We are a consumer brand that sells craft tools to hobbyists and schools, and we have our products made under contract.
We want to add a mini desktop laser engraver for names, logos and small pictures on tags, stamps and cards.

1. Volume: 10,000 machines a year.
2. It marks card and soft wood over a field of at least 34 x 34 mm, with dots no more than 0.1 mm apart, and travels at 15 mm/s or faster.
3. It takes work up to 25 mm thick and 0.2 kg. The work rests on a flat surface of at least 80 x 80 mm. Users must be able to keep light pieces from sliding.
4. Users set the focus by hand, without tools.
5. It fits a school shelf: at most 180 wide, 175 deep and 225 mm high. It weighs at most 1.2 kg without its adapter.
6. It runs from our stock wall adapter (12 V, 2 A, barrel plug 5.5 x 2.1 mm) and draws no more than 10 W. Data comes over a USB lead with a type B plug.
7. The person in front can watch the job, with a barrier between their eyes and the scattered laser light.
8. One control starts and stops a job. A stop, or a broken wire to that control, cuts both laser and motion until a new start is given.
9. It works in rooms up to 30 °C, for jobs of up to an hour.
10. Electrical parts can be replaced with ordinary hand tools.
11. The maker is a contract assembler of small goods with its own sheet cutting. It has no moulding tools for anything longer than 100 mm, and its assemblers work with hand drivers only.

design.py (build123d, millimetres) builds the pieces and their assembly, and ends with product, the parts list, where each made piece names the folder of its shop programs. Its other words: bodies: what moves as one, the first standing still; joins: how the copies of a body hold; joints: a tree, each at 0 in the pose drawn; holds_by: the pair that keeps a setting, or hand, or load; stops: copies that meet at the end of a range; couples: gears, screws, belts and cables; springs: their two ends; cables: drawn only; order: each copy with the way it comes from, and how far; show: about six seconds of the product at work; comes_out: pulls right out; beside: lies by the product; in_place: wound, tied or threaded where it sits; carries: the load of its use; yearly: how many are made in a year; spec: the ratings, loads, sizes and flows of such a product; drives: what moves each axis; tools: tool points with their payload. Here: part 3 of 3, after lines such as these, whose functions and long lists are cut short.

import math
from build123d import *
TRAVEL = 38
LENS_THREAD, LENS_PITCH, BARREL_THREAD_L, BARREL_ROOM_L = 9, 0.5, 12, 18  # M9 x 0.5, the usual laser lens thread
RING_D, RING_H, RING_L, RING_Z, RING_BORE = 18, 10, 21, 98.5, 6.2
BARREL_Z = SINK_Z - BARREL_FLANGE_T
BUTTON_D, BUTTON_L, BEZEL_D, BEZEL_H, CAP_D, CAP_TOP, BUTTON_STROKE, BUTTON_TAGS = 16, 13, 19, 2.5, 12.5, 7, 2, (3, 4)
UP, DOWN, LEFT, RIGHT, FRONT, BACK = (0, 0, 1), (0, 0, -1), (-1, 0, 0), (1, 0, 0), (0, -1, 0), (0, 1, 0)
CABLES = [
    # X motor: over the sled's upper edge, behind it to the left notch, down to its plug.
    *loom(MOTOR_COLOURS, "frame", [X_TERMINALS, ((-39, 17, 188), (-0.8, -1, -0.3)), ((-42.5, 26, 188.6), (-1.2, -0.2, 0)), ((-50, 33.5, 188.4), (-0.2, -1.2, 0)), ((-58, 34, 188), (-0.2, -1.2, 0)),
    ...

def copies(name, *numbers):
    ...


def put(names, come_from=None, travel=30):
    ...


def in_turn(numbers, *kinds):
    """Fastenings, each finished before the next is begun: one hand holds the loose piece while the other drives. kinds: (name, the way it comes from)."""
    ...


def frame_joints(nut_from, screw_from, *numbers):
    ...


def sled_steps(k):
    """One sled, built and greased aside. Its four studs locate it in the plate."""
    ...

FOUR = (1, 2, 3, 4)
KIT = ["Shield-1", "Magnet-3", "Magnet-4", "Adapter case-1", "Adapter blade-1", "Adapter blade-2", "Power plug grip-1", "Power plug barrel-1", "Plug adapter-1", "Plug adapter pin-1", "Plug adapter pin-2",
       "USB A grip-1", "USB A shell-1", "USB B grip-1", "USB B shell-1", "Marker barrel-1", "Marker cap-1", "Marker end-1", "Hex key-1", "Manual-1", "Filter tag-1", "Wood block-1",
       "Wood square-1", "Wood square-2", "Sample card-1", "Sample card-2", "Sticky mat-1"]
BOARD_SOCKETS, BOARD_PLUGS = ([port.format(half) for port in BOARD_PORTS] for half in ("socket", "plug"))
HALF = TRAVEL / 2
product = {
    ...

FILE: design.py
    "springs": [{"copy": "Focus spring-1", "from": ["head", [0, 0, BARREL_Z + BARREL_ROOM_L]], "to": ["focus ring", [0, 0, RING_Z + RING_L]]}],
    "cables": CABLES,
    "order": [
        put(["Floor plate-1"]), put(["Cable clip-2"], UP), *sled_steps(1),
        put(["Table block-1"], UP), put(copies("Table screw", *FOUR), UP), put(["Table-1"], UP), put(["Table pad-1"], UP), put(["Foil patch-1"], UP),
        {"group": "left side", "steps": [put(["Left plate-1"]), put(["Cable clip-1"], RIGHT), put(["Side cover-1"], LEFT)]}, put(["@left side"], LEFT), *frame_joints(UP, LEFT, 1, 2),
        {"group": "gantry", "steps": [
            put(["Inner wall-1"]), *in_turn(FOUR, ("Board screw", FRONT), ("Board spacer", BACK)),
            {"group": "controller", "steps": [put(["Controller board-1"]), put(["USB socket-1", "Power socket-1", *BOARD_SOCKETS], BACK)]},
            put(["@controller"], BACK), put(copies("Board nut", *FOUR), BACK), *sled_steps(0),
            {"group": "laser", "steps": [
                put(["Heat sink-1"]),
                {"group": "barrel", "steps": [put(["Diode barrel-1"]), put(["Laser diode-1"], UP), put(["Focus spring-1"], DOWN),
                                              {"group": "lens cell", "steps": [put(["Focus ring-1"]), put(["Lens-1"], UP)]}, put(["@lens cell"], DOWN)]},
                put(["@barrel"], DOWN, 40), put(["Set screw-1"], BACK), put(["Thermistor-1"], UP), put(copies("Driver standoff", 1, 2), UP), put(["Mounting plate-1"], BACK), put(copies("Head screw", 5, 6), BACK),
                {"group": "driver", "steps": [put(["Driver board-1"]), put(["Five pole socket-2"], UP)]}, put(["@driver"], UP), put(copies("Driver screw", 1, 2), UP), put(["Five pole plug-2"], UP),
                {"put": ["Cable tie-1"], "in_place": "tied"}]},
            put(["@laser"], FRONT, 40), put(copies("Head screw", *FOUR), FRONT, 40)]},
        put(["@gantry"], RIGHT, 170), *frame_joints(BACK, LEFT, 5, 6),
        {"group": "right side", "steps": [put(["Right plate-1"]), put(["Side cover-2"], RIGHT)]}, put(["@right side"], RIGHT), *frame_joints(UP, RIGHT, 3, 4), *frame_joints(FRONT, RIGHT, 7, 8),
        {"group": "lid", "steps": [put(["Top plate-1"]), put(["Fan frame-1", "Fan rotor-1"], DOWN), *in_turn(FOUR, ("Fan screw", UP), ("Fan nut", DOWN)),
                                   put(["Button body-1", "Button cap-1"], UP), put(["Button nut-1"], DOWN)]},
        put(["@lid"], UP, 40), *frame_joints(LEFT, UP, 9, 10), *frame_joints(RIGHT, UP, 11, 12),
        {"group": "front", "steps": [put(["Front plate-1"]), put(copies("Magnet", 1, 2), FRONT)]}, put(["@front"], FRONT),
        *frame_joints(LEFT, FRONT, 13, 14), *frame_joints(RIGHT, FRONT, 15, 16), *frame_joints(UP, FRONT, 21, 22),
        put(BOARD_PLUGS, BACK, 40), put(["Back plate-1"], BACK), *frame_joints(LEFT, BACK, 17, 18), *frame_joints(RIGHT, BACK, 19, 20), *frame_joints(UP, BACK, 23, 24),
        put(["Shield-1"], UP), put(copies("Magnet", 3, 4), UP), put(KIT[3:8], UP, 60), put(KIT[8:11], UP), put(KIT[11:15], UP), put(KIT[15:18], UP),
        put(["Hex key-1", "Manual-1", "Filter tag-1", "Wood block-1", "Wood square-1", "Sample card-1", "Sticky mat-1"], UP), put(["Wood square-2", "Sample card-2"], UP),
    ],
    "show": [
        {"move": {"button": BUTTON_STROKE}, "seconds": 0.3},
        {"move": {"button": 0, "X": -HALF, "Y": HALF, "fan": 500}, "seconds": 1},
        {"light": True, "seconds": 0.2},
        *[{"move": {"X": HALF * (-1) ** k, "Y": HALF - TRAVEL * (k + 1) / 4, "fan": 1300 + 800 * k}, "seconds": 1.9, "steady": True} for k in range(4)],
        {"move": {"X": 0, "Y": 0, "fan": 4320}, "seconds": 1},
    ],
    "carries": [{"on": ["Table-1"], "newtons": 2}],
    "beside": KIT,
    "spec": {"grams": 1070, "volts": 12, "watts": 10},
}
